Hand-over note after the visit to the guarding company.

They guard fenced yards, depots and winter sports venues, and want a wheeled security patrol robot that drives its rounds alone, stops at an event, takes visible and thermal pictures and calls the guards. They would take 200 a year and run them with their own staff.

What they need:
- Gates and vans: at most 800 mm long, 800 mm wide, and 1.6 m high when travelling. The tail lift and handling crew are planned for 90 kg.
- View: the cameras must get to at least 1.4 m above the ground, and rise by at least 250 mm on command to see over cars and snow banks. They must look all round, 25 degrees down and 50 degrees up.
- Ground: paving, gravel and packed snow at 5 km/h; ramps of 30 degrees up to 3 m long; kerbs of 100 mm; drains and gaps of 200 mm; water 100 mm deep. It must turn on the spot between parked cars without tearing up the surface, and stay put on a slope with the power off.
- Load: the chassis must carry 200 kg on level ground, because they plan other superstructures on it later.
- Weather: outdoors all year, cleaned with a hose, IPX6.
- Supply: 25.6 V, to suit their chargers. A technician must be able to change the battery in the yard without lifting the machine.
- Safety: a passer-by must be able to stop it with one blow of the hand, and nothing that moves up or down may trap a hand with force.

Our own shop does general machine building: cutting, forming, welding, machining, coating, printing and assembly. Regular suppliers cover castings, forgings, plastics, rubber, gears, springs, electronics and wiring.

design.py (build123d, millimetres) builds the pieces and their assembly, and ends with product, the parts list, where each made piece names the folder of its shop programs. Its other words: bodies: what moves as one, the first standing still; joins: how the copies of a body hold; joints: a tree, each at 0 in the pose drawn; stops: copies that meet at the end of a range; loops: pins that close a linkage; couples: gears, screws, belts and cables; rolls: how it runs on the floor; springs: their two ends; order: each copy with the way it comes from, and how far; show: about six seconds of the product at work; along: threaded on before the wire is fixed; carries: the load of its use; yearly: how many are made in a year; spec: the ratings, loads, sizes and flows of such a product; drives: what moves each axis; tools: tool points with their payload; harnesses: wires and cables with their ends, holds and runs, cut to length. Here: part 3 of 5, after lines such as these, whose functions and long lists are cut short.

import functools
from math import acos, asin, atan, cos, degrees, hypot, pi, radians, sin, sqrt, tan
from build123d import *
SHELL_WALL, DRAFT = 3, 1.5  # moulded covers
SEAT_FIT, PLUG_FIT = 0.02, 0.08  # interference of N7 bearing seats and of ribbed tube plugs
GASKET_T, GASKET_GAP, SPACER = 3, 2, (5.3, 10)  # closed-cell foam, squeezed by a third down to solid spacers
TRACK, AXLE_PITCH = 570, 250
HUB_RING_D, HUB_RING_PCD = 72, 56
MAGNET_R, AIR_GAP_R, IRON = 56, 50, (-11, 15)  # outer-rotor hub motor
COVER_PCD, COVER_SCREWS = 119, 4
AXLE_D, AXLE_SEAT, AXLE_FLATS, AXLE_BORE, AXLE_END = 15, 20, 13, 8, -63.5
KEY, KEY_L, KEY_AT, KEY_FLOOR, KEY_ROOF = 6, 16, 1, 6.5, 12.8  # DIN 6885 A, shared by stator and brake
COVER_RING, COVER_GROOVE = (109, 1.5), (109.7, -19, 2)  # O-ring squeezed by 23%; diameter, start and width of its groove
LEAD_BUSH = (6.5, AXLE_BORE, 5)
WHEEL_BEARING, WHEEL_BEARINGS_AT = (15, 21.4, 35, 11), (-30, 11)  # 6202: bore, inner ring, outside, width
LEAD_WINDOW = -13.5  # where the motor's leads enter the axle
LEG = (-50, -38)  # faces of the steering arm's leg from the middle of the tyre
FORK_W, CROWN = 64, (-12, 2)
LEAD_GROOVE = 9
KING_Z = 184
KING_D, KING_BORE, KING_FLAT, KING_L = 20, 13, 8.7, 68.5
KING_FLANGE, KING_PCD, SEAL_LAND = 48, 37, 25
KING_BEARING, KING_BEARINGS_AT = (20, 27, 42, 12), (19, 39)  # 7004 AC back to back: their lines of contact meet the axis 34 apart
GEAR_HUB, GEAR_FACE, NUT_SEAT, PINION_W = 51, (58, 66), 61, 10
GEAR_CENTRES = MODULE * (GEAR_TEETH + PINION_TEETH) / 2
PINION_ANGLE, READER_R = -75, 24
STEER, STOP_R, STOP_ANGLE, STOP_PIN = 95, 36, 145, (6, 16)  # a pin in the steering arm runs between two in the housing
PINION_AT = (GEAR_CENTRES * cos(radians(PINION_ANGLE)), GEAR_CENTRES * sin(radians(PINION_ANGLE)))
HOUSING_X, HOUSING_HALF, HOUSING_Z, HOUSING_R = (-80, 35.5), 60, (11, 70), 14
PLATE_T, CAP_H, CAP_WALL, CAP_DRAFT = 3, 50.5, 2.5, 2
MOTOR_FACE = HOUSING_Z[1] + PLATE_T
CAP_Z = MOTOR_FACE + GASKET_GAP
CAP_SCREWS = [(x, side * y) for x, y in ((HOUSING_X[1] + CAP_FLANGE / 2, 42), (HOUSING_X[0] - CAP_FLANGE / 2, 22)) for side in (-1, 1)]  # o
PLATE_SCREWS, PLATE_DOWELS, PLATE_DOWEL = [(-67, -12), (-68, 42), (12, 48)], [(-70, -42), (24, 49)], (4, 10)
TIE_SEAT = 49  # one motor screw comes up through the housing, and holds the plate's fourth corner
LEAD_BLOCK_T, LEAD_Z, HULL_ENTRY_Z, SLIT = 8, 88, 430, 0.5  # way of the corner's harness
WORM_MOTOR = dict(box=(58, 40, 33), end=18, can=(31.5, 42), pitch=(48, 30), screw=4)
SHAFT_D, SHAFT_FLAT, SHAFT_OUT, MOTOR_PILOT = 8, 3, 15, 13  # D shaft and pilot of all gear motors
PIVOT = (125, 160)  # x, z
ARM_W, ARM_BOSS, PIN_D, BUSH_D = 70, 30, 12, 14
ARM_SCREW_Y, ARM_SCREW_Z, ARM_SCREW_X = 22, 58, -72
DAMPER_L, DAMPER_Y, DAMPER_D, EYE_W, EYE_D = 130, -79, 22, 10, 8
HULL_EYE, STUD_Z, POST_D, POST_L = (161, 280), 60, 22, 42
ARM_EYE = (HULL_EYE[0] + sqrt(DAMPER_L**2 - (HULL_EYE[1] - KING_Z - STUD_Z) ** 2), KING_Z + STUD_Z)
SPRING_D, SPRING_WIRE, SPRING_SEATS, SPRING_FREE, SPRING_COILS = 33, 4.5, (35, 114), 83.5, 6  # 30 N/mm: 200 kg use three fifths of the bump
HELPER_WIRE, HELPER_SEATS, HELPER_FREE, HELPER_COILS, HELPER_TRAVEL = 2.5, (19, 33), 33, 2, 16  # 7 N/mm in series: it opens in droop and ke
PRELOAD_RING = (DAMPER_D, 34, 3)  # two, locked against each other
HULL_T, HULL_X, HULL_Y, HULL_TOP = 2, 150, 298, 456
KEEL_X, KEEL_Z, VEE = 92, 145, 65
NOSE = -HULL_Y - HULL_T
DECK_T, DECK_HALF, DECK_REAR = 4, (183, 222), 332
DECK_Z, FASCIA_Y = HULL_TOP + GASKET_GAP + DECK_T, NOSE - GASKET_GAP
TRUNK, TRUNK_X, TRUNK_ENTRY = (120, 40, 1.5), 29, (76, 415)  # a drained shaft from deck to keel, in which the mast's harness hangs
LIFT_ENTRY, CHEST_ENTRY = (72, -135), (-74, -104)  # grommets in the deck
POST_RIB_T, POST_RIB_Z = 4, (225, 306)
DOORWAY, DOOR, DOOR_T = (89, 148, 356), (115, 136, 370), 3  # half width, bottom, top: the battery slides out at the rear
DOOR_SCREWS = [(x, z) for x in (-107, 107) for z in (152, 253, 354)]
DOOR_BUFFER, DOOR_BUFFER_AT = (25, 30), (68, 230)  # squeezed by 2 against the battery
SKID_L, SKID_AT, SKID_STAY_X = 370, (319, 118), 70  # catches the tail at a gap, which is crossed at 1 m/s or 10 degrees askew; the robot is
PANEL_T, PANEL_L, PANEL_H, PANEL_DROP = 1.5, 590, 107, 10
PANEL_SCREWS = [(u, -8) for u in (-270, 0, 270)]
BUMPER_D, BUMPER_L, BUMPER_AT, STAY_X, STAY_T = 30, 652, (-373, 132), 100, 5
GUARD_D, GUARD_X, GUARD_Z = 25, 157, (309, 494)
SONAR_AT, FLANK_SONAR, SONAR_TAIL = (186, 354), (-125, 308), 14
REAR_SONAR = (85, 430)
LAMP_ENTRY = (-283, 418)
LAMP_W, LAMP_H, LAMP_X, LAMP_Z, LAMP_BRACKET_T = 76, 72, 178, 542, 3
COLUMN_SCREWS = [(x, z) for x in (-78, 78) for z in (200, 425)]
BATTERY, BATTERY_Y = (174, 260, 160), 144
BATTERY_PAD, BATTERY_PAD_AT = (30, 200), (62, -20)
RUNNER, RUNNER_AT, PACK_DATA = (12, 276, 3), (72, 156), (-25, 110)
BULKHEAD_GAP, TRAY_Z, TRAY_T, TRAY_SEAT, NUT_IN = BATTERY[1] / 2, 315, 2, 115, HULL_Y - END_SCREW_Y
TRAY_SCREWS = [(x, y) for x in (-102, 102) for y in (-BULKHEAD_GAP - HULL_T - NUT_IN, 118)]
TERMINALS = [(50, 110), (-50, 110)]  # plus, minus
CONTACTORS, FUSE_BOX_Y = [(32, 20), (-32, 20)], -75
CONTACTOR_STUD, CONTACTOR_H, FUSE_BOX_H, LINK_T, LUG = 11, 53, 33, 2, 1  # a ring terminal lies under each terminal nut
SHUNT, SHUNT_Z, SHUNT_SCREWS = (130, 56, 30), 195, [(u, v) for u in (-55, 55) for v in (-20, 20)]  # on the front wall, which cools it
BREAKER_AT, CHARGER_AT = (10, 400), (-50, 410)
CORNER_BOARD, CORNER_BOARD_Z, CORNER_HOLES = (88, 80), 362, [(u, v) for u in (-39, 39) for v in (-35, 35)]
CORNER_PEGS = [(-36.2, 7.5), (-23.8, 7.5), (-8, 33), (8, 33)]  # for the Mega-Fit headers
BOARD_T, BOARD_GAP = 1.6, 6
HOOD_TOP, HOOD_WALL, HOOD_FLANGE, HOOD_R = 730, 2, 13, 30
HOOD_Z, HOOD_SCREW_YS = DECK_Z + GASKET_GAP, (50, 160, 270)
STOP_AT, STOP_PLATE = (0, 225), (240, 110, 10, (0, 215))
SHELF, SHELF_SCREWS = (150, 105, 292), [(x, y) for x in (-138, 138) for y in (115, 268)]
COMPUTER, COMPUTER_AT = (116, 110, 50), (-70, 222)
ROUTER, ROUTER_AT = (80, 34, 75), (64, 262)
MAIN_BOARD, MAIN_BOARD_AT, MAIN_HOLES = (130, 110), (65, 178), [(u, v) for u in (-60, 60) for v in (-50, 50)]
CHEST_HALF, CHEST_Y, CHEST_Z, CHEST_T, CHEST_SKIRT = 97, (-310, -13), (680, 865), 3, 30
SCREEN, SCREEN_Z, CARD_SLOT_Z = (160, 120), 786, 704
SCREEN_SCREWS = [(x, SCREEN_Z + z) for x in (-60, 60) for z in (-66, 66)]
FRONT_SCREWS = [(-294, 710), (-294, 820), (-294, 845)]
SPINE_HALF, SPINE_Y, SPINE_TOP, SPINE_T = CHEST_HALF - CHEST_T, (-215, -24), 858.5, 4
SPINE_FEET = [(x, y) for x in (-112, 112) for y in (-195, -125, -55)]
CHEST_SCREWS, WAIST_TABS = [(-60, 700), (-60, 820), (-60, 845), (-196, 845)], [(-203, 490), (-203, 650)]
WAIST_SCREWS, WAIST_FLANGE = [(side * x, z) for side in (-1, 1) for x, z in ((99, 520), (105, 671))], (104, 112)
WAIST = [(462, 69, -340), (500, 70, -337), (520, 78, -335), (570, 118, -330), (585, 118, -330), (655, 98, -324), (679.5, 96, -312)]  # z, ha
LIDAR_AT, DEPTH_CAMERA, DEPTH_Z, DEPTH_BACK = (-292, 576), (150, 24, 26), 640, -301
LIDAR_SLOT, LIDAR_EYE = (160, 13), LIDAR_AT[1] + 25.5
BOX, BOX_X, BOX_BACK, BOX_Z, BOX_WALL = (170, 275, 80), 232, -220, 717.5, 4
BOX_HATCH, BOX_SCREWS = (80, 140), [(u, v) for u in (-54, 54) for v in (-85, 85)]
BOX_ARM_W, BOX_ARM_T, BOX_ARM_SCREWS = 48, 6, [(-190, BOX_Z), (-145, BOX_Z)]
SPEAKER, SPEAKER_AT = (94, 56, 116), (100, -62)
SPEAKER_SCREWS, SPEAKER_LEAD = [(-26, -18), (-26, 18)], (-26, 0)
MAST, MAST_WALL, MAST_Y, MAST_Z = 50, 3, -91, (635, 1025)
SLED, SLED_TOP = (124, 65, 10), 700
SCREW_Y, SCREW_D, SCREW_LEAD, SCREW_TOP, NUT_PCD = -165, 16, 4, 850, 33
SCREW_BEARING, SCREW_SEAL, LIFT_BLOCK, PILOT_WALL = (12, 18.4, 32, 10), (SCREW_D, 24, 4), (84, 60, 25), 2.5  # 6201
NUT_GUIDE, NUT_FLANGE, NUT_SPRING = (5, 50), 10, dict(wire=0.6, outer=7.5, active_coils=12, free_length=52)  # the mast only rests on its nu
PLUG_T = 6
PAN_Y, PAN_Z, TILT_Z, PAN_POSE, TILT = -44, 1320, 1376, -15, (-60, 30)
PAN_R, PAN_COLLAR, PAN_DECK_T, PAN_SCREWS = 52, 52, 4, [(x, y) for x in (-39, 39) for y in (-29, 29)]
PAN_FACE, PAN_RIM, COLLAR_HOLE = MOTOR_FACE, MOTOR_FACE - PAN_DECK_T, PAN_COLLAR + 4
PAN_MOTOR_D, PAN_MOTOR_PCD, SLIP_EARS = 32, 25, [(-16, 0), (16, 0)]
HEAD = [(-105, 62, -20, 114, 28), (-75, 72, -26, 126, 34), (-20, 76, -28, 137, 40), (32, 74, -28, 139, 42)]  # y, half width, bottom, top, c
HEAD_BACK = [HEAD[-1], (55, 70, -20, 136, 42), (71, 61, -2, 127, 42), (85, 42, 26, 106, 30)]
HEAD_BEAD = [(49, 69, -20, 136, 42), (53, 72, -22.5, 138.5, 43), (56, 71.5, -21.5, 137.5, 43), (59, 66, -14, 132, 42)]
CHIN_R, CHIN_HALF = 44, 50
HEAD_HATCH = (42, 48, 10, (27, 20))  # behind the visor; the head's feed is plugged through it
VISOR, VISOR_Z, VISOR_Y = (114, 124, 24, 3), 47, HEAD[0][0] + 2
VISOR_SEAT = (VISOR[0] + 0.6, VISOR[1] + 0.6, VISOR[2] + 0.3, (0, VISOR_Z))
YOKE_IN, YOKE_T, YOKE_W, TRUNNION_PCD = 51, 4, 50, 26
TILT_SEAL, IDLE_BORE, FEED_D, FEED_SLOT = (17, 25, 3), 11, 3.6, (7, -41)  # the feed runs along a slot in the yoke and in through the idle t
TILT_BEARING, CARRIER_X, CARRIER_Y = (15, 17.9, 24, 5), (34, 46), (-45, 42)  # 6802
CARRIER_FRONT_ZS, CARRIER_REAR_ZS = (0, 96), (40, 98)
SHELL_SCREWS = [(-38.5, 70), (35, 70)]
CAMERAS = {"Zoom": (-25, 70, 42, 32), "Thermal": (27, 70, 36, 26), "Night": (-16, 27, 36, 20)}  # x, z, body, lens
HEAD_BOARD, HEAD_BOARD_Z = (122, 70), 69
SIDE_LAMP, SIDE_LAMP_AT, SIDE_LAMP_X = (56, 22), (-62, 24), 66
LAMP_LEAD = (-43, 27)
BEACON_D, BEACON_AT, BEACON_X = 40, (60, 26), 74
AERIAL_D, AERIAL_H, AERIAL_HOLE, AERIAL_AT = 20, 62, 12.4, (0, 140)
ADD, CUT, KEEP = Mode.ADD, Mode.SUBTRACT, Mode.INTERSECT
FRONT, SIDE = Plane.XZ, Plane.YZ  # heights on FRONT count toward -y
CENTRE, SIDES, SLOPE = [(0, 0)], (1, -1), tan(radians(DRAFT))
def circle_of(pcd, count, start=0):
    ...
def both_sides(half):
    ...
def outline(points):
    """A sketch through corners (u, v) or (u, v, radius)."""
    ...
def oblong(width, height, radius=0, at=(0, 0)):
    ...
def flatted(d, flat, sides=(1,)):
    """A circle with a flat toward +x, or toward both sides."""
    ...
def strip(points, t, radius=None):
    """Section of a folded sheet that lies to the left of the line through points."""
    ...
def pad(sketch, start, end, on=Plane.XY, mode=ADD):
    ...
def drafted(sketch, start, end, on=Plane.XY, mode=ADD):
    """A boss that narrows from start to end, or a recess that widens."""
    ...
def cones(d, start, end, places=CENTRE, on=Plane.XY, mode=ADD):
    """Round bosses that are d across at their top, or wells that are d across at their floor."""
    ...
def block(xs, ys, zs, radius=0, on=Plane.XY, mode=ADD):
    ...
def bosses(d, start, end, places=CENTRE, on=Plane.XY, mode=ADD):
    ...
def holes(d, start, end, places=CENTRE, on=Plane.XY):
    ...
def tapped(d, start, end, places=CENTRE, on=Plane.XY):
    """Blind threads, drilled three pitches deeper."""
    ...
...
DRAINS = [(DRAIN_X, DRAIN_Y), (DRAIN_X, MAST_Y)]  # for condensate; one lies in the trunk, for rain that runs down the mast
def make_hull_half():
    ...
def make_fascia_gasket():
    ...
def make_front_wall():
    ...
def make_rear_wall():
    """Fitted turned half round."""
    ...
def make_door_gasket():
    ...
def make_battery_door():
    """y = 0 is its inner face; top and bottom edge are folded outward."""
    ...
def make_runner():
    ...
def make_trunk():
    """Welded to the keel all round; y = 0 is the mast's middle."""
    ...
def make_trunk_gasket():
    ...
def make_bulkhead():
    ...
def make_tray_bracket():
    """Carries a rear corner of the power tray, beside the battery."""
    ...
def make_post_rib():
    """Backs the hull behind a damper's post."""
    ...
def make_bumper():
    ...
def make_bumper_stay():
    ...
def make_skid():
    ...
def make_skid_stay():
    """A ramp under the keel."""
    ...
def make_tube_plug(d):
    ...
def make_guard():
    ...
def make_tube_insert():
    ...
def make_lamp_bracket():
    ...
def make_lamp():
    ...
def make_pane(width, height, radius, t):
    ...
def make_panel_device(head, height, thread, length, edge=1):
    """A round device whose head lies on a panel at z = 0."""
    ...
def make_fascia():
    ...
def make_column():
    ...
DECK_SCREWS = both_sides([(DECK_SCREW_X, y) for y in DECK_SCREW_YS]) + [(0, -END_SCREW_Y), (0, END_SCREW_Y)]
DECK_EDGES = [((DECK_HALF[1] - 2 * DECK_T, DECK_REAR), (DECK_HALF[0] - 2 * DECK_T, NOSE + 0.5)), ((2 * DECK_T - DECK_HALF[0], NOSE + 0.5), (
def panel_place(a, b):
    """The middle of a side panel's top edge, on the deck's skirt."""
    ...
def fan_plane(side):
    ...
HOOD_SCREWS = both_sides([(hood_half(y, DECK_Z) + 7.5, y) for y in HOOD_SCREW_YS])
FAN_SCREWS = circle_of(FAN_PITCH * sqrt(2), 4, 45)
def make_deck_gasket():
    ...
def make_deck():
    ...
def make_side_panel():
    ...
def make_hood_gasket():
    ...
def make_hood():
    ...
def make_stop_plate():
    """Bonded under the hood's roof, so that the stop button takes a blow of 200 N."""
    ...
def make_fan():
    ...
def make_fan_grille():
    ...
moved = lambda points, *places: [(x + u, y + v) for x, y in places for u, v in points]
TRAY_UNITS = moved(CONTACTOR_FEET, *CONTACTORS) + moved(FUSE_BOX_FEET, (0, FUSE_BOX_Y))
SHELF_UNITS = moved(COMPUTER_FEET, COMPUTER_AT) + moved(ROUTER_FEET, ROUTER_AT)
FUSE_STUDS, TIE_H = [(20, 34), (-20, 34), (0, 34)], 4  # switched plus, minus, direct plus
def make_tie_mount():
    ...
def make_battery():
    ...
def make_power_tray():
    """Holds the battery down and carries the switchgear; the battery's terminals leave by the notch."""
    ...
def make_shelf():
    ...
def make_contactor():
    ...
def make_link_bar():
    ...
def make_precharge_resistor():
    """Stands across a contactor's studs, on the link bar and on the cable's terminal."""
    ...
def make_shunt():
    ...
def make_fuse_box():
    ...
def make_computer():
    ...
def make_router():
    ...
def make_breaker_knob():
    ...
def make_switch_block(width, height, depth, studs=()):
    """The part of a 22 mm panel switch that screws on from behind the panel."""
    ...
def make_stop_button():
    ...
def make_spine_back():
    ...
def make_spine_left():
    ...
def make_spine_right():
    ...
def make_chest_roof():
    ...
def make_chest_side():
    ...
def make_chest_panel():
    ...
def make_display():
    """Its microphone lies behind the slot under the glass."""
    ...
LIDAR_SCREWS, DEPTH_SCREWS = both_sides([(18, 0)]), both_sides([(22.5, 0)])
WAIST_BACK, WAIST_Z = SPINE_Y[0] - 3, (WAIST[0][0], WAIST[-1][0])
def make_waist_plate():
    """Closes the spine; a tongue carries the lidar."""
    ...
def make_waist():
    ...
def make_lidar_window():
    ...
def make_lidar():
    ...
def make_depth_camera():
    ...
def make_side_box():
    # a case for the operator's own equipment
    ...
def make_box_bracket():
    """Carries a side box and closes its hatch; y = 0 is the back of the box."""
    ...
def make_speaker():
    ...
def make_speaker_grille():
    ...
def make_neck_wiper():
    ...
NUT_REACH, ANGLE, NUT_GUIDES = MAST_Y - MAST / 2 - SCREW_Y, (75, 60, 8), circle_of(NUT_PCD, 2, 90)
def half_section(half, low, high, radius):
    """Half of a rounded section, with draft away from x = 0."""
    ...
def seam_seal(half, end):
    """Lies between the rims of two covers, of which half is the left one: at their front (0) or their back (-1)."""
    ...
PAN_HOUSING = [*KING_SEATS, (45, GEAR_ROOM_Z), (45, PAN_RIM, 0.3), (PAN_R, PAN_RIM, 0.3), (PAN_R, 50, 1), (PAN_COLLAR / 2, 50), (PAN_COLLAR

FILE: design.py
PAN_MOTOR_HOLES = circle_of(PAN_MOTOR_PCD, 2)


def make_pan_housing():
    with BuildPart() as housing:
        turned(PAN_HOUSING)
        tapped(3, PAN_RIM, PAN_RIM - 9, PAN_SCREWS)
    return housing.part


def make_pan_deck():
    with BuildPart() as deck:
        bosses(2 * PAN_R, 0, PAN_DECK_T)
        holes(KING_D + 1, 0, PAN_DECK_T)
        holes(MOTOR_PILOT, 0, PAN_DECK_T, [(0, -GEAR_CENTRES)])  # H7
        holes(9, 0, PAN_DECK_T, [(0, READER_R)])
        holes(3, 0, PAN_DECK_T, READER_HOLES + SLIP_EARS)
        holes(3.4, 0, PAN_DECK_T, PAN_SCREWS + moved(PAN_MOTOR_HOLES, (0, -GEAR_CENTRES)))
        countersinks(3, PAN_SCREWS, Plane.XY.offset(PAN_DECK_T))
    return deck.part


def make_pan_motor():
    with BuildPart() as motor:
        turned([(0, -66), (14, -66, 1), (14, -30), (PAN_MOTOR_D / 2, -30), (PAN_MOTOR_D / 2, 0), (0, 0)])
        bosses(MOTOR_PILOT - 0.03, 0, 2)
        turned(SHAFT_ROOM, CUT)
        holes(3, -7, 0, PAN_MOTOR_HOLES)
    return motor.part


def make_slip_ring():
    with BuildPart() as stator:
        bosses(22, 0, 22)
        pad(oblong(40, 12, 6), 0, 2)
        holes(3.4, 0, 2, SLIP_EARS)
        holes(KING_BORE, 0, 18)
    return stator.part


def make_slip_rotor():
    with BuildPart() as rotor:
        turned([(0, -15), (KING_BORE / 2 - 0.05, -15, 0.5), (KING_BORE / 2 - 0.05, 17.9), (0, 17.9)])
    return rotor.part


# Head: the tilt axis is x, and the cameras look toward -y

YOKE_DROP, TRUNNION_END = TILT_Z - PAN_Z, YOKE_IN + YOKE_T + 4
YOKE_LEG = [(YOKE_W / 2, -YOKE_DROP - 1), (YOKE_W / 2, -YOKE_DROP + 12), (18, -20), (18, 18, 17)]
TRUNNION = [(3, CARRIER_X[0] + 2.5), (7.5, CARRIER_X[0] + 2.5, 0.4), (7.5, CARRIER_X[1]), (TILT_SEAL[0] / 2, CARRIER_X[1], 0.3), (TILT_SEAL[0] / 2, CHIN_HALF), (8.73, YOKE_IN), (8.73, YOKE_IN + YOKE_T),
            (17, YOKE_IN + YOKE_T), (17, TRUNNION_END, 0.6), (3, TRUNNION_END)]
CARRIER = [(CARRIER_Y[0], -19.5, 4), (24, -19.5, 4), (CARRIER_Y[1], 20, 6), (CARRIER_Y[1], 104, 2), (CARRIER_Y[0], 104, 4)]
CARRIER_WINDOW = (-32, 28, 50, 92)
TILT_MOTOR_HOLES = [(v, -u) for u, v in motor_holes(**WORM_MOTOR)]
CAMERA_SCREWS = [(0, -13), (0, 13)]


def make_yoke():
    half = YOKE_IN + YOKE_T
    with BuildPart() as yoke:
        pad(strip(both_sides([(-half, 18), (-half, -YOKE_DROP)]), YOKE_T), -YOKE_W / 2, YOKE_W / 2, FRONT)
        pad(outline(both_sides(YOKE_LEG)), -half, half, SIDE, KEEP)
        holes(17.5, -half, half, on=SIDE)
        holes(3, -half, half, circle_of(TRUNNION_PCD, 3, 90), SIDE)
        holes(16, -YOKE_DROP, YOKE_T - YOKE_DROP)
        block((-half, 0), (-FEED_SLOT[0] / 2, FEED_SLOT[0] / 2), (-YOKE_DROP, FEED_SLOT[1]), mode=CUT)  # it drains the hole too
        holes(5.5, -YOKE_DROP, YOKE_T - YOKE_DROP, circle_of(KING_PCD, 4, 45))
    return yoke.part


def trunnion_bore():
    return flatted(SHAFT_D + 0.04, SHAFT_FLAT + 0.02)


def make_trunnion():
    with BuildPart() as trunnion:
        turned(TRUNNION)  # journal for a 6802 bearing, land for a 17 x 25 x 3 seal
        pad(trunnion_bore(), 30, 60, mode=CUT)
        holes(3.4, 50, 60, circle_of(TRUNNION_PCD, 3, 180))
    return trunnion.part


def make_idle_trunnion():
    driven = make_trunnion()
    with BuildPart() as trunnion:
        add(driven)
        holes(IDLE_BORE, 30, 60)
    return trunnion.part


def make_trunnion_plug():
    """Shuts the driven trunnion's bore."""
    with BuildPart() as plug:
        pad(trunnion_bore(), -PLUG_T, 0)
    return plug.part


def make_tilt_motor():
    bare, depth = make_worm_motor(**WORM_MOTOR), WORM_MOTOR["box"][2]
    with BuildPart() as motor:
        add(bare)
        bosses(24, -depth - 6, -depth)  # absolute encoder on the output shaft
    return motor.part


def make_carrier_side():
    """The 6802 bearing's seat and the motor's screws are sunk in from the outer face."""
    t, seat = CARRIER_X[1] - CARRIER_X[0], (TILT_BEARING[2] - SEAT_FIT) / 2
    with BuildPart() as side:
        pad(outline(CARRIER), 0, t)
        block(CARRIER_WINDOW[:2], CARRIER_WINDOW[2:], (0, t), 8, mode=CUT)
        turned([(0, 0), (10.5, 0), (10.5, t - 5), (seat, t - 5), (seat, t - 0.4), (seat + 0.4, t), (0, t)], CUT)
        holes(4.5, 0, t, TILT_MOTOR_HOLES)
        holes(4, 0, t, SHELL_SCREWS)
        countersinks(4, TILT_MOTOR_HOLES, Plane.XY.offset(t))
        tapped(3, CARRIER_Y[0], CARRIER_Y[0] + 8.5, [(z, t / 2) for z in CARRIER_FRONT_ZS], SIDE)
        tapped(3, CARRIER_Y[1], CARRIER_Y[1] - 8.5, [(z, t / 2) for z in CARRIER_REAR_ZS], SIDE)
    return side.part


def make_idle_side():
    drive = make_carrier_side()
    with BuildPart() as side:
        mirror(drive, about=SIDE)
    return side.part


def make_camera_plate():
    with BuildPart() as plate:
        block((-CARRIER_X[1], CARRIER_X[1]), (-10, 102), (0, 3), 4)
        holes(3.4, 0, 3, both_sides([(sum(CARRIER_X) / 2, z) for z in CARRIER_FRONT_ZS]))
        for x, z, *_ in CAMERAS.values():
            holes(3.4, 0, 3, moved(CAMERA_SCREWS, (x, z)))
            pad(oblong(16, 12, 3, (x, z)), 0, 3, mode=CUT)
    return plate.part


def make_camera(x, z, body, lens):
    with BuildPart() as camera:
        pad(oblong(body, body, 3), 0, 30)
        turned([(0, 30), (lens / 2 - 2, 30), (lens / 2 - 2, 38), (lens / 2, 40), (lens / 2, 51.5), (lens / 2 - 2, 51.5), (lens / 2 - 3, 50), (0, 51)])
        holes(3, 0, 7, CAMERA_SCREWS)
    return camera.part


def head_section(y, half, bottom, top, radius, wall):
    inset = wall * min(1, half / HEAD[-1][1])
    return FRONT.offset(wall * max(0, y - HEAD[-1][0]) / (HEAD_BACK[-1][0] - HEAD[-1][0]) - y) * half_section(half - inset, bottom + inset, top - inset, radius - inset)


@functools.cache
def head_form(side, wall):
    """The outside of a head shell, or with a wall its inside: a loft, cut back to a round chin where the yoke sweeps."""
    swept = lambda points, angle: [(*tuple(Vector(*p[:2]).rotate(Axis.Z, -angle))[:2], *p[2:]) for p in points]
    leg, seam, rear = YOKE_W / 2 + 2 + wall, GASKET_GAP / 2, HEAD_BACK[-1][0] - wall
    face = VISOR_Y + (1.5 if wall else -5)
    with BuildSketch(mode=Mode.PRIVATE) as scoop:
        add(outline([(0, 0), *swept([(-leg, 0), (-leg, -90)], TILT[1]), *swept([(leg, -90), (leg, 0)], TILT[0])]))
        Circle(leg)
    with BuildPart() as form:
        for rows in (HEAD, HEAD_BACK):
            add(skin([head_section(*row, wall) for row in rows], ruled=False))
        add(skin([head_section(*row, wall) for row in HEAD_BEAD]))
        drafted(outline([(0, 0), *swept([(leg - 1.4, wall - 30), (leg - 1.4, -90), (-60, -90)], TILT[0])]), 0, CHIN_HALF + 1, SIDE, CUT)
        cones(2 * (CHIN_R - wall), 0, CHIN_HALF + 1, on=SIDE)
        drafted(scoop.sketch, CHIN_HALF - wall, 90, SIDE, CUT)
        drafted(oblong(SIDE_LAMP[0] + 0.5 + 1.6 * wall, SIDE_LAMP[1] + 0.5 + 1.6 * wall, 5 + wall, SIDE_LAMP_AT), SIDE_LAMP_X - wall, 90, SIDE, CUT)
        cones(9 + 1.4 * wall, CARRIER_X[1] + SHELL_WALL - wall, 80, SHELL_SCREWS, SIDE, CUT)
        bosses(AERIAL_D + 8 - 2 * wall, AERIAL_AT[1] - 10, AERIAL_AT[1] - wall, [(0, AERIAL_AT[0])])
        if side > 0:
            cones(BEACON_D - 2 * wall, 0, BEACON_X - wall, [BEACON_AT], SIDE)
        pad(outline([(seam, face), (90, face + 1.7), (90, rear - 90 * SLOPE), (seam, rear)]), -60, 160, mode=KEEP)
        split(bisect_by=Plane((0, 0, AERIAL_AT[1] - wall), z_dir=(-0.01, 0, -1)))
    return form.part if side > 0 else form.part.mirror(SIDE)


@functools.cache
def make_head_shell(side):
    outside, inside, face = head_form(side, 0), head_form(side, SHELL_WALL), -HEAD[0][0]
    with BuildPart() as shell:
        add(outside)
        add(inside, mode=CUT)
        pad(oblong(*VISOR_SEAT), -VISOR_Y, face, FRONT, CUT)
        for x, up, _, lens in CAMERAS.values():
            cones(lens + 2, face - 7, face, [(x, up)], FRONT, CUT)
        holes(10, side * (SIDE_LAMP_X - SHELL_WALL), side * SIDE_LAMP_X, [LAMP_LEAD], SIDE)
        holes(TILT_SEAL[1], -CHIN_HALF, CHIN_HALF, on=SIDE)
        holes(4.5, -CHIN_HALF, CHIN_HALF, SHELL_SCREWS, SIDE)
        holes(AERIAL_HOLE, AERIAL_AT[1] - 6, AERIAL_AT[1], [(0, AERIAL_AT[0])])
        if side > 0:
            holes(16.4, BEACON_X - SHELL_WALL, BEACON_X, [BEACON_AT], SIDE)
            drafted(oblong(*HEAD_HATCH), face - 7, face, FRONT, CUT)
    return shell.part


def make_head_seal():
    return seam_seal(make_head_shell(1), 0)


WINDOW_D = CAMERAS["Thermal"][3] + 8


def make_visor():
    with BuildPart() as visor:
        pad(oblong(*VISOR[:3], (0, VISOR_Z)), 0, VISOR[3])
        holes(WINDOW_D + 0.3, 0, VISOR[3], [CAMERAS["Thermal"][:2]])
    return visor.part


def make_window():
    with BuildPart() as window:
        bosses(WINDOW_D, 0, VISOR[3])
    return window.part


def make_spring():
    return make_ring(SPRING_D - 2 * SPRING_WIRE, SPRING_D, SPRING_SEATS[1] - SPRING_SEATS[0])


def make_helper_spring():
    return make_ring(SPRING_D - 2 * HELPER_WIRE, SPRING_D, HELPER_SEATS[1] - HELPER_SEATS[0])


def make_nut_spring():
    return make_ring(NUT_SPRING["outer"] - 2 * NUT_SPRING["wire"], NUT_SPRING["outer"], NUT_GUIDE[1] - NUT_FLANGE)


PAD_T = TRAY_Z - KEEL_Z - HULL_T - RUNNER[2] - BATTERY[2]


def make_battery_pad():
    return make_pane(*BATTERY_PAD, 4, PAD_T)


def make_circlip():
    with BuildPart() as clip:
        bosses(17, 0, 1)
        holes(11.5, 0, 1)
        block((0, 10), (-1, 1), (0, 1), mode=CUT)
    return clip.part


def make_board(size, screws, pegs=()):
    with BuildPart() as board:
        pad(oblong(*size, 3), 0, BOARD_T)
        holes(3.2, 0, BOARD_T, screws)
        if pegs:
            holes(3, 0, BOARD_T, pegs)
    return board.part


def make_corner_board():
    return make_board(CORNER_BOARD, CORNER_HOLES, CORNER_PEGS)


def make_main_board():
    return make_board(MAIN_BOARD, MAIN_HOLES)


HEAD_HOLES = both_sides([(sum(CARRIER_X) / 2, z) for z in CARRIER_REAR_ZS])


def make_head_board():
    return make_board(HEAD_BOARD, moved(HEAD_HOLES, (0, -HEAD_BOARD_Z)))


# Where things stand

FLIP, HANDS = Rot(180, 0, 0), ("left", "right")
CORNERS = [(side, y) for side in SIDES for y in (-AXLE_PITCH, 0, AXLE_PITCH)]
facing = lambda origin, z, x=None: Plane(origin, x_dir=x, z_dir=z).location
front = lambda y: FRONT.offset(-y).location
beside = lambda x: SIDE.offset(x).location
spots = lambda frames, points, z=0, turn=Location(): [frame * Pos(u, v, z) * turn for frame in frames for u, v in points]
flanks = lambda x, points, way=1, frame=Location(): [frame * facing((side * x, y, z), (side * way, 0, 0), (0, 0, -1)) for side in SIDES for y, z in points]
WORLD = [Location()]
STATIONS = [Pos(0, y, 0) * Rot(0, 0, 90 - 90 * side) for side, y in CORNERS]
KINGS = [station * Pos(TRACK / 2, 0, KING_Z) for station in STATIONS]
HUBS = [king * Pos(0, 0, AXLE_Z) * Rot(0, 90, 0) for king in KINGS]
LEAD_SEAL = beside(-KING_FLANGE / 2) * Pos(0, -LEAD_GROOVE / 2)
PINS = [station * front(0) * Pos(*PIVOT) for station in STATIONS]
DAMPER_WAYS = [Vector(side * (ARM_EYE[0] - HULL_EYE[0]), 0, ARM_EYE[1] - HULL_EYE[1]) / DAMPER_L for side, _ in CORNERS]
DAMPERS = [facing((side * HULL_EYE[0], y + DAMPER_Y, HULL_EYE[1]), way, Vector(0, 1, 0).cross(way)) for (side, y), way in zip(CORNERS, DAMPER_WAYS)]
POSTS, STUDS = ([front(y - HOUSING_HALF - STUD_COLLAR) * Pos(side * eye[0], eye[1]) for side, y in CORNERS] for eye in (HULL_EYE, ARM_EYE))
CORNER_BOARDS = [station * facing((HULL_X - HULL_T - BOARD_GAP, 0, CORNER_BOARD_Z), (-1, 0, 0), (0, -1, 0)) for station in STATIONS]
PACK, TRAY, TOP_SHELF = Pos(0, BATTERY_Y, KEEL_Z + HULL_T + RUNNER[2]), Pos(0, BATTERY_Y, TRAY_Z + TRAY_T), Pos(0, 0, DECK_Z + TRAY_T)
MAIN = TOP_SHELF * Pos(*MAIN_BOARD_AT, BOARD_GAP)
BREAKER, CHARGER = (facing((x, -NOSE, z), (0, 1, 0), (1, 0, 0)) for x, z in (BREAKER_AT, CHARGER_AT))
BREAKER_BODY, BREAKER_STUDS = (52, 44, 30), [(14, 8), (-14, 8), (0, -10)]
STERN, SHUNT_AT = Rot(0, 0, 180) * front(NOSE), front(-HULL_Y) * Pos(0, SHUNT_Z) * FLIP
SONARS = [frame for side in SIDES for frame in (front(NOSE) * Pos(side * SONAR_AT[0], SONAR_AT[1]), *[facing((side * HULL_X, y, z), (side, 0, 0), (0, 1, 0)) for y, z in both_sides([FLANK_SONAR])],
                                                STERN * Pos(-side * REAR_SONAR[0], REAR_SONAR[1]))]
FANS = [fan_plane(side).location for side in SIDES]
GUARD_Y = NOSE - GUARD_D / 2
LAMPS = [Pos(side * LAMP_X, GUARD_Y, LAMP_Z) for side in SIDES]
BOXES = [front(BOX_BACK) * Pos(side * BOX_X, BOX_Z) for side in SIDES]
PANELS = [panel_place(a, b) for a, b in DECK_EDGES]
BELLY_LEAN = (WAIST[5][2] - WAIST[4][2]) / (WAIST[5][0] - WAIST[4][0])
LIDAR_PANE = facing((0, WAIST[4][2] + SHELL_WALL + BELLY_LEAN * (LIDAR_EYE - WAIST[4][0]), LIDAR_EYE), (0, 1, -BELLY_LEAN), (1, 0, 0))
LIFT_FOOT, LIFT_NUT = Pos(0, SCREW_Y, DECK_Z - DECK_T), Pos(0, SCREW_Y, SLED_TOP - ANGLE[2])
PAN = Pos(0, PAN_Y, PAN_Z) * FLIP
PANNED = PAN * Rot(0, 0, -PAN_POSE)
SKULL = Pos(0, PAN_Y, TILT_Z) * Rot(0, 0, PAN_POSE)
CAMERA_AT = {name: SKULL * front(CARRIER_Y[0] - 3) * Pos(x, z) for name, (x, z, *_) in CAMERAS.items()}
HEAD_PCB = SKULL * front(CARRIER_Y[1] + BOARD_T) * Pos(0, HEAD_BOARD_Z)
BEACON = SKULL * beside(BEACON_X) * Pos(*BEACON_AT)
AERIAL = SKULL * Pos(0, AERIAL_AT[0], AERIAL_AT[1])
X, Y, Z = Vector(1, 0, 0), Vector(0, 1, 0), Vector(0, 0, 1)
INNER, SPINE_IN, TRAY_TOP, STOP_SEAT = HULL_X - HULL_T, SPINE_HALF - SPINE_T, TRAY_Z + TRAY_T, HOOD_TOP - HOOD_WALL - TRAY_T
TIES = {  # what a tie mount sticks to, where, its way up, and the way of the bundle
    **{f"leg {k}": (f"Steering arm-{k}", (side * (TRACK / 2 + LEG[0]), y, KING_Z - 45), X * -side, Z) for k, (side, y) in enumerate(CORNERS, 1)},
    **{f"pod {k}": (f"Motor plate-{k}", (king * Pos(-2, 42, MOTOR_FACE)).position, Z, X) for k, king in enumerate(KINGS, 1)},
    **{f"{hand} {name}": ("Power tray-1", (side * 86, y, TRAY_TOP), Z, Y) for side, hand in zip(SIDES, HANDS) for name, y in (("fore", 13), ("aft", 170))},
    "coils": ("Power tray-1", (0, 134, TRAY_TOP), Z, X), "across": ("Power tray-1", (0, 3, TRAY_TOP), Z, X), "right bow": ("Hull half-2", (-INNER, -185, 315), X, Y),
    **{f"{hand} {name}": (f"Hull half-{k}", (side * INNER, y, z), X * -side, Y) for k, (side, hand) in enumerate(zip(SIDES, HANDS), 1)
       for name, y, z in (("wall", -105, 332), ("rim 1", -205, 444), ("rim 2", -65, 444), ("rim 3", 55, 444))},
    **{f"lift {name}": ("Spine left-1", (SPINE_IN, -80, z), -X, Z) for name, z in (("upper", 725), ("middle", 630), ("lower", 535))}, "lift deck": ("Deck-1", (104, -88, DECK_Z - DECK_T), -Z, Y),
    "chest upper": ("Spine right-1", (-SPINE_IN, -120, 670), X, Z), "chest lower": ("Spine right-1", (-SPINE_IN, -110, 535), X, Z),
    **{f"{hand} lip": ("Deck-1", (side * 128, 0, DECK_Z - DECK_T), -Z, Y) for side, hand in zip(SIDES, HANDS)},
    "cheek": ("Neck cheek-1", (MAST / 2, -20, 1132), -X, Z), **{f"roof {k}": ("Stop plate-1", (side * 60, 180, STOP_SEAT), -Z, X) for k, side in enumerate(SIDES, 1)},
}
TIE_AT = {name: facing(at, up, along) for name, (_, at, up, along) in TIES.items()}
TERMINAL_NUTS = [*[TRAY * Pos(x + side * stud, y, CONTACTOR_H + seat + LUG * (side > 0)) for side, (x, y) in zip(SIDES, CONTACTORS) for stud, seat in ((-CONTACTOR_STUD, LINK_T), (CONTACTOR_STUD, LUG))],
                 *spots([TRAY], moved(FUSE_STUDS, (0, FUSE_BOX_Y)), FUSE_BOX_H + LUG), *spots([BREAKER], BREAKER_STUDS, -HULL_T - BREAKER_BODY[2] - 3 - LUG, FLIP)]

# Threads in metal get a locking and sealing compound
SCREWS = {
    "Cover screw": "ISO7380 M3x10", "Hub screw": "ISO7380 M4x12", "Kingpin screw": "ISO7380 M5x20", "Motor screw": "ISO7380 M4x10", "Reader screw": "ISO7380 M3x6", "Cap screw": "ISO7380 M3x8",
    "Arm screw": "ISO4762 M6x20", "Board screw": "ISO7380 M3x5", "Housing plug": "ISO4026 M8x8", "Lamp bolt": "ISO7380 M8x20", "Lamp screw": "ISO7380 M5x10", "Column screw": "ISO7380 M5x10",
    "Deck screw": "ISO10642 M5x12", "Panel screw": "ISO7380 M4x6", "Hood screw": "ISO7380 M4x8", "Fan screw": "ISO7380 M4x40", "Tray screw": "ISO7380 M5x8", "Unit screw": "ISO7380 M4x8",
    "Shelf screw": "ISO7380 M4x6", "Spine screw": "ISO4762 M6x12", "Rail screw": "ISO4762 M4x20", "Sled screw": "ISO4762 M4x14", "Mast bolt": "ISO4762 M5x70",
    "Lift motor screw": "ISO4762 M4x25", "Lift block screw": "ISO7380 M5x12", "Switch screw": "ISO4762 M3x20", "Chest screw": "ISO7380 M6x12", "Bracket screw": "ISO7380 M6x20",
    "Box screw": "ISO7380 M5x10", "Front screw": "ISO7380 M4x8", "Display screw": "ISO7380 M3x8", "Waist screw": "ISO7380 M3x6", "Tab screw": "ISO7380 M3x8", "Sensor screw": "ISO7380 M3x8", "Speaker screw": "ISO7380 M5x10",
    "Neck screw": "ISO7380 M4x8", "Pan housing screw": "ISO10642 M3x12", "Pan motor screw": "ISO7380 M3x10", "Slip ring screw": "ISO7380 M3x6", "Yoke screw": "ISO7380 M5x12",
    "Trunnion screw": "ISO7380 M3x8", "Tilt motor screw": "ISO10642 M4x16", "Carrier screw": "ISO7380 M3x10", "Camera screw": "ISO7380 M3x8", "Shell screw": "ISO7380 M4x12",
    "Head board screw": "ISO7380 M3x8", "Plate screw": "ISO7380 M4x12", "Tie screw": "ISO4762 M4x30", "Door screw": "ISO7380 M5x10", "Shunt screw": "ISO7380 M3x8",
}

if __name__ == "__main__":
    screw = lambda name: make_screw(SCREWS[name])
    put = lambda piece, places: [place * piece for place in places]
    fixed, turning = [*KINGS, PAN], [*KINGS, PANNED]
    assembly = Compound(children=[
        *put(make_hull_half(), [Rot(0, 0, 0), Rot(0, 0, 180)]),  # Hull half
        Pos(0, -HULL_Y, 0) * make_front_wall(),  # Front wall
        Pos(0, HULL_Y, 0) * Rot(0, 0, 180) * make_rear_wall(),  # Rear wall
        Pos(0, BATTERY_Y - BULKHEAD_GAP - HULL_T, 0) * Rot(0, 0, 180) * make_bulkhead(),  # Bulkhead
        *put(make_tray_bracket(), [Pos(0, BATTERY_Y + TRAY_SCREWS[-1][1], 0) * Rot(0, 0, turn) * Pos(0, -NUT_IN, 0) for turn in (180, 0)]),  # Tray bracket
        *put(make_runner(), spots(WORLD, both_sides([RUNNER_AT]), KEEL_Z + HULL_T)),  # Runner
        Pos(TRUNK_X, MAST_Y, 0) * make_trunk(),  # Trunk
        front(MAST_Y + TRUNK[1] / 2) * Pos(*TRUNK_ENTRY) * make_grommet(12, 6, TRUNK[2]),  # Trunk grommet
        *put(make_skid_stay(), [Pos(side * SKID_STAY_X, *SKID_AT) for side in SIDES]),  # Skid stay
        beside(-SKID_L / 2) * Pos(*SKID_AT) * make_skid(),  # Skid
        *put(make_pivot_bracket(), [station * VEE_WALL.location for station in STATIONS]),  # Pivot bracket
        *put(make_damper_post(), POSTS),  # Damper post
        *put(make_post_rib(), [Pos(0, POST_RIB_T / 2 - HOUSING_HALF - STUD_COLLAR, 0) * station for station, (_, y) in zip(STATIONS, CORNERS) if y >= 0]),  # Post rib
        *put(make_bumper_stay(), [Pos(side * STAY_X, *BUMPER_AT) for side in SIDES]),  # Bumper stay
        beside(0) * Pos(*BUMPER_AT) * make_bumper(),  # Bumper
        *put(make_tube_plug(BUMPER_D), flanks(BUMPER_L / 2, [BUMPER_AT])),  # Tube plug
        *put(make_guard(), [Pos(side * GUARD_X, GUARD_Y, 0) for side in SIDES]),  # Guard
        *put(make_tube_insert(), [Pos(side * GUARD_X, GUARD_Y, GUARD_Z[1]) for side in SIDES]),  # Tube insert
        *put(make_tube_plug(GUARD_D), [Pos(side * GUARD_X, GUARD_Y, GUARD_Z[0]) * FLIP for side in SIDES] + flanks(SKID_L / 2, [SKID_AT])),  # Guard plug
        *put(make_lamp_bracket(), [LAMPS[0], LAMPS[1] * Rot(0, 0, 180)]),  # Lamp bracket
        *put(screw("Lamp bolt"), [Pos(side * GUARD_X, GUARD_Y, GUARD_Z[1] + 2 + LAMP_BRACKET_T) for side in SIDES]),  # Lamp bolt
        *put(make_lamp(), LAMPS),  # Lamp
        *put(make_pane(LAMP_W - 18, LAMP_H - 18, 6, 2), [lamp * front(-27) for lamp in LAMPS]),  # Lamp lens
        *put(screw("Lamp screw"), [place for lamp in LAMPS for place in flanks(LAMP_W / 2 + LAMP_BRACKET_T, CENTRE, 1, lamp)]),  # Lamp screw
        *put(make_panel_device(26, 14, 18, SONAR_TAIL, 3), SONARS),  # Sonar
        *put(make_nut(18, 24, 4), spots(SONARS, CENTRE, -HULL_T, FLIP)),  # Sonar nut
        front(NOSE) * make_fascia_gasket(),  # Fascia gasket
        Pos(0, FASCIA_Y, 0) * make_fascia(),  # Fascia
        make_column(),  # Column
        *put(screw("Column screw"), spots([front(FASCIA_Y - PANEL_T - 2)], COLUMN_SCREWS)),  # Column screw
        *put(make_clinch_nut(5), spots([front(-HULL_Y)], COLUMN_SCREWS, 0, FLIP)),  # Column nut

        *put(make_grommet(12, 6, HULL_T), spots([station * beside(HULL_X - HULL_T) for station in STATIONS], [(0, HULL_ENTRY_Z)])),  # Hull grommet
        *put(make_grommet(12, 3, HULL_T), flanks(HULL_X - HULL_T, [LAMP_ENTRY])),  # Lamp grommet
        *put(make_grommet(12, 2, HULL_T), flanks(HULL_X - HULL_T, both_sides([LAMP_ENTRY])[1:])),  # Vent plug
        *put(make_grommet(12, 4, HULL_T), spots([Rot(0, 0, 0), Rot(0, 0, 180)], DRAINS, KEEL_Z)),  # Drain
        *put(make_tie_mount(), TIE_AT.values()),  # Tie mount

        *put(make_tyre(), HUBS),  # Tyre
        *put(make_hub_shell(), HUBS),  # Hub shell
        *put(make_hub_cover(), HUBS),  # Hub cover
        *put(make_o_ring(*COVER_RING), spots(HUBS, CENTRE, COVER_GROOVE[1] + COVER_GROOVE[2] / 2)),  # Cover O-ring
        *put(screw("Cover screw"), spots(HUBS, circle_of(COVER_PCD, COVER_SCREWS, 45), -25, FLIP)),  # Cover screw
        *put(make_hub_ring(), spots(HUBS, CENTRE, 24)),  # Hub ring
        *put(screw("Hub screw"), spots(HUBS, circle_of(HUB_RING_PCD, 3), 26)),  # Hub screw
        *put(make_ring(2 * AIR_GAP_R, 2 * MAGNET_R - 0.1, IRON[1] - IRON[0]), spots(HUBS, CENTRE, IRON[0])),  # Wheel rotor
        *put(make_stator(), HUBS),  # Wheel stator
        *put(make_brake(), HUBS),  # Brake
        *put(make_brake_disc(), HUBS),  # Brake disc
        *put(make_ring(60, 72, 1.2), spots(HUBS, CENTRE, -19)),  # Wheel encoder ring
        *put(make_inner_ring(*WHEEL_BEARING), [hub * Pos(0, 0, z) for hub in HUBS for z in WHEEL_BEARINGS_AT]),  # Wheel bearing inner
        *put(make_outer_ring(*WHEEL_BEARING), [hub * Pos(0, 0, z) for hub in HUBS for z in WHEEL_BEARINGS_AT]),  # Wheel bearing outer
        *put(make_lip_seal(20, 30, 5), spots(HUBS, CENTRE, -35.5)),  # Wheel seal
        *put(make_seal_sleeve(), HUBS),  # Seal sleeve
        *put(make_axle(), HUBS),  # Axle
        *put(make_key(), [hub * beside(KEY_FLOOR) for hub in HUBS]),  # Axle key
        *put(make_ring(*LEAD_BUSH), [hub * place for hub in HUBS for place in (Pos(0, 0, AXLE_END), beside(-AXLE_SEAT / 2) * Pos(0, LEAD_WINDOW))]),  # Axle grommet
        *put(make_nut(14, 21, 12.8), spots(HUBS, CENTRE, LEG[0], FLIP)),  # Axle nut

        *put(make_steering_arm(), KINGS),  # Steering arm
        *put(make_lead_seal(), [king * LEAD_SEAL for king in KINGS]),  # Lead seal
        *put(screw("Kingpin screw"), spots(KINGS, circle_of(KING_PCD, 4, 45), CROWN[0], FLIP)),  # Kingpin screw
        *put(make_kingpin(), turning),  # Kingpin
        *put(make_inner_ring(*KING_BEARING), [king * Pos(0, 0, z) for king in turning for z in KING_BEARINGS_AT]),  # Kingpin bearing inner
        *put(make_outer_ring(*KING_BEARING), [king * Pos(0, 0, z) for king in fixed for z in KING_BEARINGS_AT]),  # Kingpin bearing outer
        *put(make_kingpin_spacer(), spots(turning, CENTRE, KING_BEARINGS_AT[0] + KING_BEARING[3])),  # Kingpin spacer
        *put(make_lip_seal(SEAL_LAND, KING_BEARING[2], 7), spots(fixed, CENTRE, HOUSING_Z[0])),  # Kingpin seal
        *put(make_gear(), turning),  # Gear
        *put(make_slotted_nut(KING_D, 32, 6), spots(turning, CENTRE, NUT_SEAT)),  # Kingpin nut
        *put(make_ring(2 * READER_R - 6, 2 * READER_R + 6, 1.2), spots(turning, CENTRE, GEAR_FACE[1])),  # Encoder ring
        *put(make_encoder_reader(), [*spots(KINGS, CENTRE, MOTOR_FACE), PAN * Pos(0, 0, PAN_FACE)]),  # Encoder reader
        *put(screw("Reader screw"), spots(KINGS, READER_HOLES, MOTOR_FACE + 3) + spots([PAN], READER_HOLES, PAN_FACE + 3)),  # Reader screw
        *put(make_pinion(), [*spots(KINGS, [PINION_AT], GEAR_FACE[0], Rot(0, 0, PINION_ANGLE + 90)), PAN * Pos(0, -GEAR_CENTRES, GEAR_FACE[0])]),  # Pinion
        *put(make_steering_housing(), KINGS),  # Steering housing
        *put(make_dowel(*STOP_PIN), [place for king in KINGS for points, face in ((ARM_STOP, CROWN[1]), (HOUSING_STOPS, HOUSING_Z[0])) for place in spots([king], points, face - STOP_PIN[1] / 2)]),  # Stop pin
        *put(make_dowel(*PLATE_DOWEL), spots(KINGS, PLATE_DOWELS, MOTOR_FACE - PLATE_DOWEL[1])),  # Plate dowel
        *put(make_motor_plate(), spots(KINGS, CENTRE, HOUSING_Z[1])),  # Motor plate
        *put(make_steering_motor(), spots(KINGS, [PINION_AT], MOTOR_FACE, FLIP)),  # Steering motor
        *put(make_motor_shaft(), spots(KINGS, [PINION_AT], MOTOR_FACE, Rot(0, 0, PINION_ANGLE + 90) * FLIP)),  # Steering motor shaft
        *put(screw("Motor screw"), spots(KINGS, [hole for hole in STEER_MOTOR_HOLES if hole != TIE_SCREW], HOUSING_Z[1], FLIP)),  # Motor screw
        *put(screw("Tie screw"), spots(KINGS, [TIE_SCREW], TIE_SEAT, FLIP)),  # Tie screw
        *put(screw("Plate screw"), spots(KINGS, PLATE_SCREWS, MOTOR_FACE)),  # Plate screw
        *put(make_lead_block(), [king * beside(HOUSING_X[0]) * Pos(0, CAP_Z) for king in KINGS]),  # Lead block
        *put(make_cap_gasket(), spots(KINGS, CENTRE, MOTOR_FACE)),  # Cap gasket
        *put(make_housing_cap(), spots(KINGS, CENTRE, CAP_Z)),  # Housing cap
        *put(screw("Cap screw"), spots(KINGS, CAP_SCREWS, CAP_Z + CAP_WALL)),  # Cap screw

        *put(make_swing_arm(), [station * Pos(PIVOT[0], 0, PIVOT[1]) for station in STATIONS]),  # Swing arm
        *put(screw("Arm screw"), [king * place for king in KINGS for y in (-ARM_SCREW_Y, ARM_SCREW_Y) for place in (facing((HOUSING_X[0] - 10, y, ARM_SCREW_Z), (-1, 0, 0)), Pos(ARM_SCREW_X, y, HOUSING_Z[0] - 8) * FLIP)]),  # Arm screw
        *put(make_bush(), [pin * turn * Pos(0, 0, ARM_W / 2) for pin in PINS for turn in (Location(), FLIP)]),  # Pivot bush
        *put(make_pivot_pin(), PINS),  # Pivot pin
        *put(make_e_clip(9, 18.5, 1.1), [pin * turn * Pos(0, 0, CLIP_AT + 0.05) * Rot(0, 0, 135) for pin in PINS for turn in (Location(), FLIP * Rot(0, 0, 90))]),  # Pivot clip
        *put(make_damper_stud(), STUDS),  # Damper stud
        *put(screw("Housing plug"), spots(STUDS, CENTRE, -STUD_COLLAR - 2 * HOUSING_HALF, FLIP)),  # Housing plug
        *put(make_damper_body(), DAMPERS),  # Damper
        *put(make_damper_rod(), DAMPERS),  # Damper rod
        *put(make_slotted_nut(*PRELOAD_RING), [strut * Pos(0, 0, HELPER_SEATS[0] - n * PRELOAD_RING[2]) for strut in DAMPERS for n in (1, 2)]),  # Preload ring
        *put(make_spring(), spots(DAMPERS, CENTRE, SPRING_SEATS[0])),  # Spring
        *put(make_spring_coupler(), DAMPERS),  # Spring coupler
        *put(make_helper_spring(), spots(DAMPERS, CENTRE, HELPER_SEATS[0])),  # Helper spring
        *put(make_e_clip(6, 12, 0.7), spots(POSTS + STUDS, CENTRE, EYE_W + 0.25, Rot(0, 0, -90))),  # Damper clip

        PACK * make_battery(),  # Battery
        *put(make_battery_pad(), spots([PACK], both_sides([BATTERY_PAD_AT]), BATTERY[2])),  # Battery pad
        STERN * make_door_gasket(),  # Door gasket
        Pos(0, -FASCIA_Y, 0) * make_battery_door(),  # Battery door
        *put(make_buffer(*DOOR_BUFFER), spots([STERN], both_sides([DOOR_BUFFER_AT]), GASKET_GAP)),  # Door buffer
        *put(screw("Door screw"), spots([STERN], DOOR_SCREWS, GASKET_GAP + DOOR_T)),  # Door screw
        *put(make_clinch_nut(5), spots([STERN], DOOR_SCREWS, -HULL_T, FLIP)),  # Door nut
        SHUNT_AT * make_shunt(),  # Shunt regulator
        *put(screw("Shunt screw"), spots([SHUNT_AT], SHUNT_SCREWS, -HULL_T, FLIP)),  # Shunt screw
        TRAY * Pos(0, 0, -TRAY_T) * make_power_tray(),  # Power tray
        *put(screw("Tray screw"), spots([TRAY], TRAY_SCREWS)),  # Tray screw
        *put(make_clinch_nut(5), spots([TRAY], TRAY_SCREWS, -TRAY_T - HULL_T, FLIP)),  # Tray nut
        *put(make_contactor(), spots([TRAY], CONTACTORS)),  # Contactor
        TRAY * Pos(0, CONTACTORS[0][1], CONTACTOR_H) * make_link_bar(),  # Link bar
        TRAY * Pos(*CONTACTORS[0], CONTACTOR_H) * make_precharge_resistor(),  # Precharge resistor
        TRAY * Pos(0, FUSE_BOX_Y) * make_fuse_box(),  # Fuse box
        *put(make_nut(5, 8, 4.7), TERMINAL_NUTS),  # Terminal nut
        *put(make_nut(6, 10, 5.2), spots([PACK], TERMINALS, BATTERY[2] + 12 + LUG)),  # Battery nut
        BREAKER * make_breaker_knob(),  # Isolator knob
        BREAKER * Pos(0, 0, -HULL_T) * make_switch_block(*BREAKER_BODY, BREAKER_STUDS),  # Isolator
        CHARGER * make_panel_device(32, 14, 22, 18, 2),  # Charge socket
        CHARGER * Pos(0, 0, -HULL_T) * FLIP * make_nut(22, 27, 5),  # Charge socket nut
        *put(make_corner_board(), CORNER_BOARDS),  # Corner board
        MAIN * make_main_board(),  # Main board
        *put(make_standoff(), spots(CORNER_BOARDS, CORNER_HOLES, -HULL_T - BOARD_GAP) + spots([MAIN], MAIN_HOLES, -TRAY_T - BOARD_GAP)),  # Standoff
        *put(screw("Board screw"), spots(CORNER_BOARDS, CORNER_HOLES, BOARD_T) + spots([MAIN], MAIN_HOLES, BOARD_T)),  # Board screw
        Pos(0, 0, DECK_Z) * make_shelf(),  # Shelf
        *put(screw("Shelf screw"), spots([TOP_SHELF], SHELF_SCREWS)),  # Shelf screw
        TOP_SHELF * Pos(*COMPUTER_AT) * make_computer(),  # Computer
        TOP_SHELF * Pos(*ROUTER_AT) * make_router(),  # Router
        *put(screw("Unit screw"), spots([TRAY], TRAY_UNITS, 4) + spots([TOP_SHELF], SHELF_UNITS, 4)),  # Unit screw
        *put(make_clinch_nut(4), spots([TRAY], TRAY_UNITS, -TRAY_T, FLIP) + spots([TOP_SHELF], SHELF_UNITS, -TRAY_T, FLIP)),  # Unit nut

        Pos(0, 0, HULL_TOP) * make_deck_gasket(),  # Deck gasket
        *put(make_ring(*SPACER, GASKET_GAP), spots(WORLD, DECK_SCREWS, HULL_TOP) + spots(WORLD, HOOD_SCREWS, DECK_Z) + spots([front(NOSE)], COLUMN_SCREWS) + spots([STERN], DOOR_SCREWS)),  # Spacer
        make_deck(),  # Deck
        Pos(0, 0, DECK_Z - DECK_T - GASKET_T) * make_trunk_gasket(),  # Trunk gasket
        Pos(*LIFT_ENTRY, DECK_Z - DECK_T) * make_grommet(12, 3.5, DECK_T),  # Lift grommet
        Pos(*CHEST_ENTRY, DECK_Z - DECK_T) * make_grommet(20, 8, DECK_T),  # Chest grommet
        LIFT_FOOT * Pos(0, 0, 0.5) * make_lip_seal(*SCREW_SEAL),  # Lift seal
        *put(screw("Deck screw"), spots(WORLD, DECK_SCREWS, DECK_Z)),  # Deck screw
        *put(make_clinch_nut(5), spots(WORLD, DECK_SCREWS, HULL_TOP - HULL_T, FLIP)),  # Deck nut
        *put(make_side_panel(), PANELS),  # Side panel
        *put(screw("Panel screw"), spots(PANELS, PANEL_SCREWS, PANEL_T)),  # Panel screw
        Pos(0, 0, DECK_Z) * make_hood_gasket(),  # Hood gasket
        make_hood(),  # Hood
        *put(screw("Hood screw"), spots(WORLD, HOOD_SCREWS, HOOD_Z + HOOD_WALL)),  # Hood screw
        *put(make_fan(), spots(FANS, CENTRE, -HOOD_WALL)),  # Fan
        *put(make_fan_grille(), FANS),  # Fan grille
        *put(screw("Fan screw"), spots(FANS, FAN_SCREWS, 6)),  # Fan screw
        *put(make_lock_nut(4, 7, 5), spots(FANS, FAN_SCREWS, -HOOD_WALL - 25, FLIP)),  # Fan nut
        Pos(*STOP_AT, HOOD_TOP) * make_stop_button(),  # Stop button
        Pos(0, 0, STOP_SEAT) * make_stop_plate(),  # Stop plate
        Pos(*STOP_AT, STOP_SEAT) * make_switch_block(30, 38, 45),  # Stop contacts

        make_spine_back(),  # Spine back
        make_spine_left(),  # Spine left
        make_spine_right(),  # Spine right
        *put(screw("Spine screw"), spots(WORLD, SPINE_FEET, DECK_Z + SPINE_T)),  # Spine screw
        *put(make_clinch_nut(6), spots(WORLD, SPINE_FEET, DECK_Z - DECK_T, FLIP)),  # Spine nut
        make_chest_roof(),  # Chest roof
        *put(make_chest_side(), [beside(SPINE_HALF), beside(-CHEST_HALF)]),  # Chest side
        *put(screw("Chest screw"), flanks(CHEST_HALF, CHEST_SCREWS)),  # Chest screw
        *put(screw("Bracket screw"), flanks(CHEST_HALF + BOX_ARM_T, BOX_ARM_SCREWS)),  # Bracket screw
        *put(make_clinch_nut(6), flanks(SPINE_HALF - SPINE_T, CHEST_SCREWS + BOX_ARM_SCREWS, -1)),  # Chest nut
        make_chest_panel(),  # Chest panel
        *put(screw("Front screw"), flanks(CHEST_HALF, FRONT_SCREWS)),  # Front screw
        *put(make_clinch_nut(4), flanks(SPINE_HALF - 2, FRONT_SCREWS, -1)),  # Front nut
        front(CHEST_Y[0] + 2) * Pos(0, SCREEN_Z) * make_display(),  # Display
        *put(screw("Display screw"), spots([front(CHEST_Y[0])], SCREEN_SCREWS)),  # Display screw
        make_waist_plate(),  # Waist plate
        *put(screw("Tab screw"), flanks(SPINE_HALF, WAIST_TABS)),  # Tab screw
        make_waist(),  # Waist
        *put(screw("Waist screw"), spots([front(WAIST_BACK - SHELL_WALL)], WAIST_SCREWS)),  # Waist screw
        LIDAR_PANE * make_lidar_window(),  # Lidar window
        Pos(0, *LIDAR_AT) * make_lidar(),  # Lidar
        front(DEPTH_BACK) * Pos(0, DEPTH_Z) * make_depth_camera(),  # Depth camera
        *put(screw("Sensor screw"), spots([Pos(0, *LIDAR_AT)], LIDAR_SCREWS, -3, FLIP) + spots([front(DEPTH_BACK + 3) * Pos(0, DEPTH_Z)], DEPTH_SCREWS, 0, FLIP)),  # Sensor screw
        *put(make_box_bracket(), [Pos(0, BOX_BACK, BOX_Z) * Rot(0, turn, 0) for turn in (0, 180)]),  # Box bracket
        *put(make_side_box(), BOXES),  # Side box
        *put(make_insert(5, BOX_WALL), spots(BOXES, BOX_SCREWS, 0, FLIP)),  # Box insert
        *put(screw("Box screw"), spots(BOXES, BOX_SCREWS, -BOX_ARM_T, FLIP)),  # Box screw
        Pos(*SPEAKER_AT, CHEST_Z[1]) * make_speaker(),  # Speaker
        Pos(*SPEAKER_AT, CHEST_Z[1] + SPEAKER[2] / 2) * front(-SPEAKER[1] / 2) * make_speaker_grille(),  # Speaker grille
        *put(screw("Speaker screw"), spots([Pos(*SPEAKER_AT)], SPEAKER_SCREWS, CHEST_Z[1] - CHEST_T, FLIP)),  # Speaker screw
        Pos(0, MAST_Y, CHEST_Z[1]) * make_neck_wiper(),  # Neck wiper
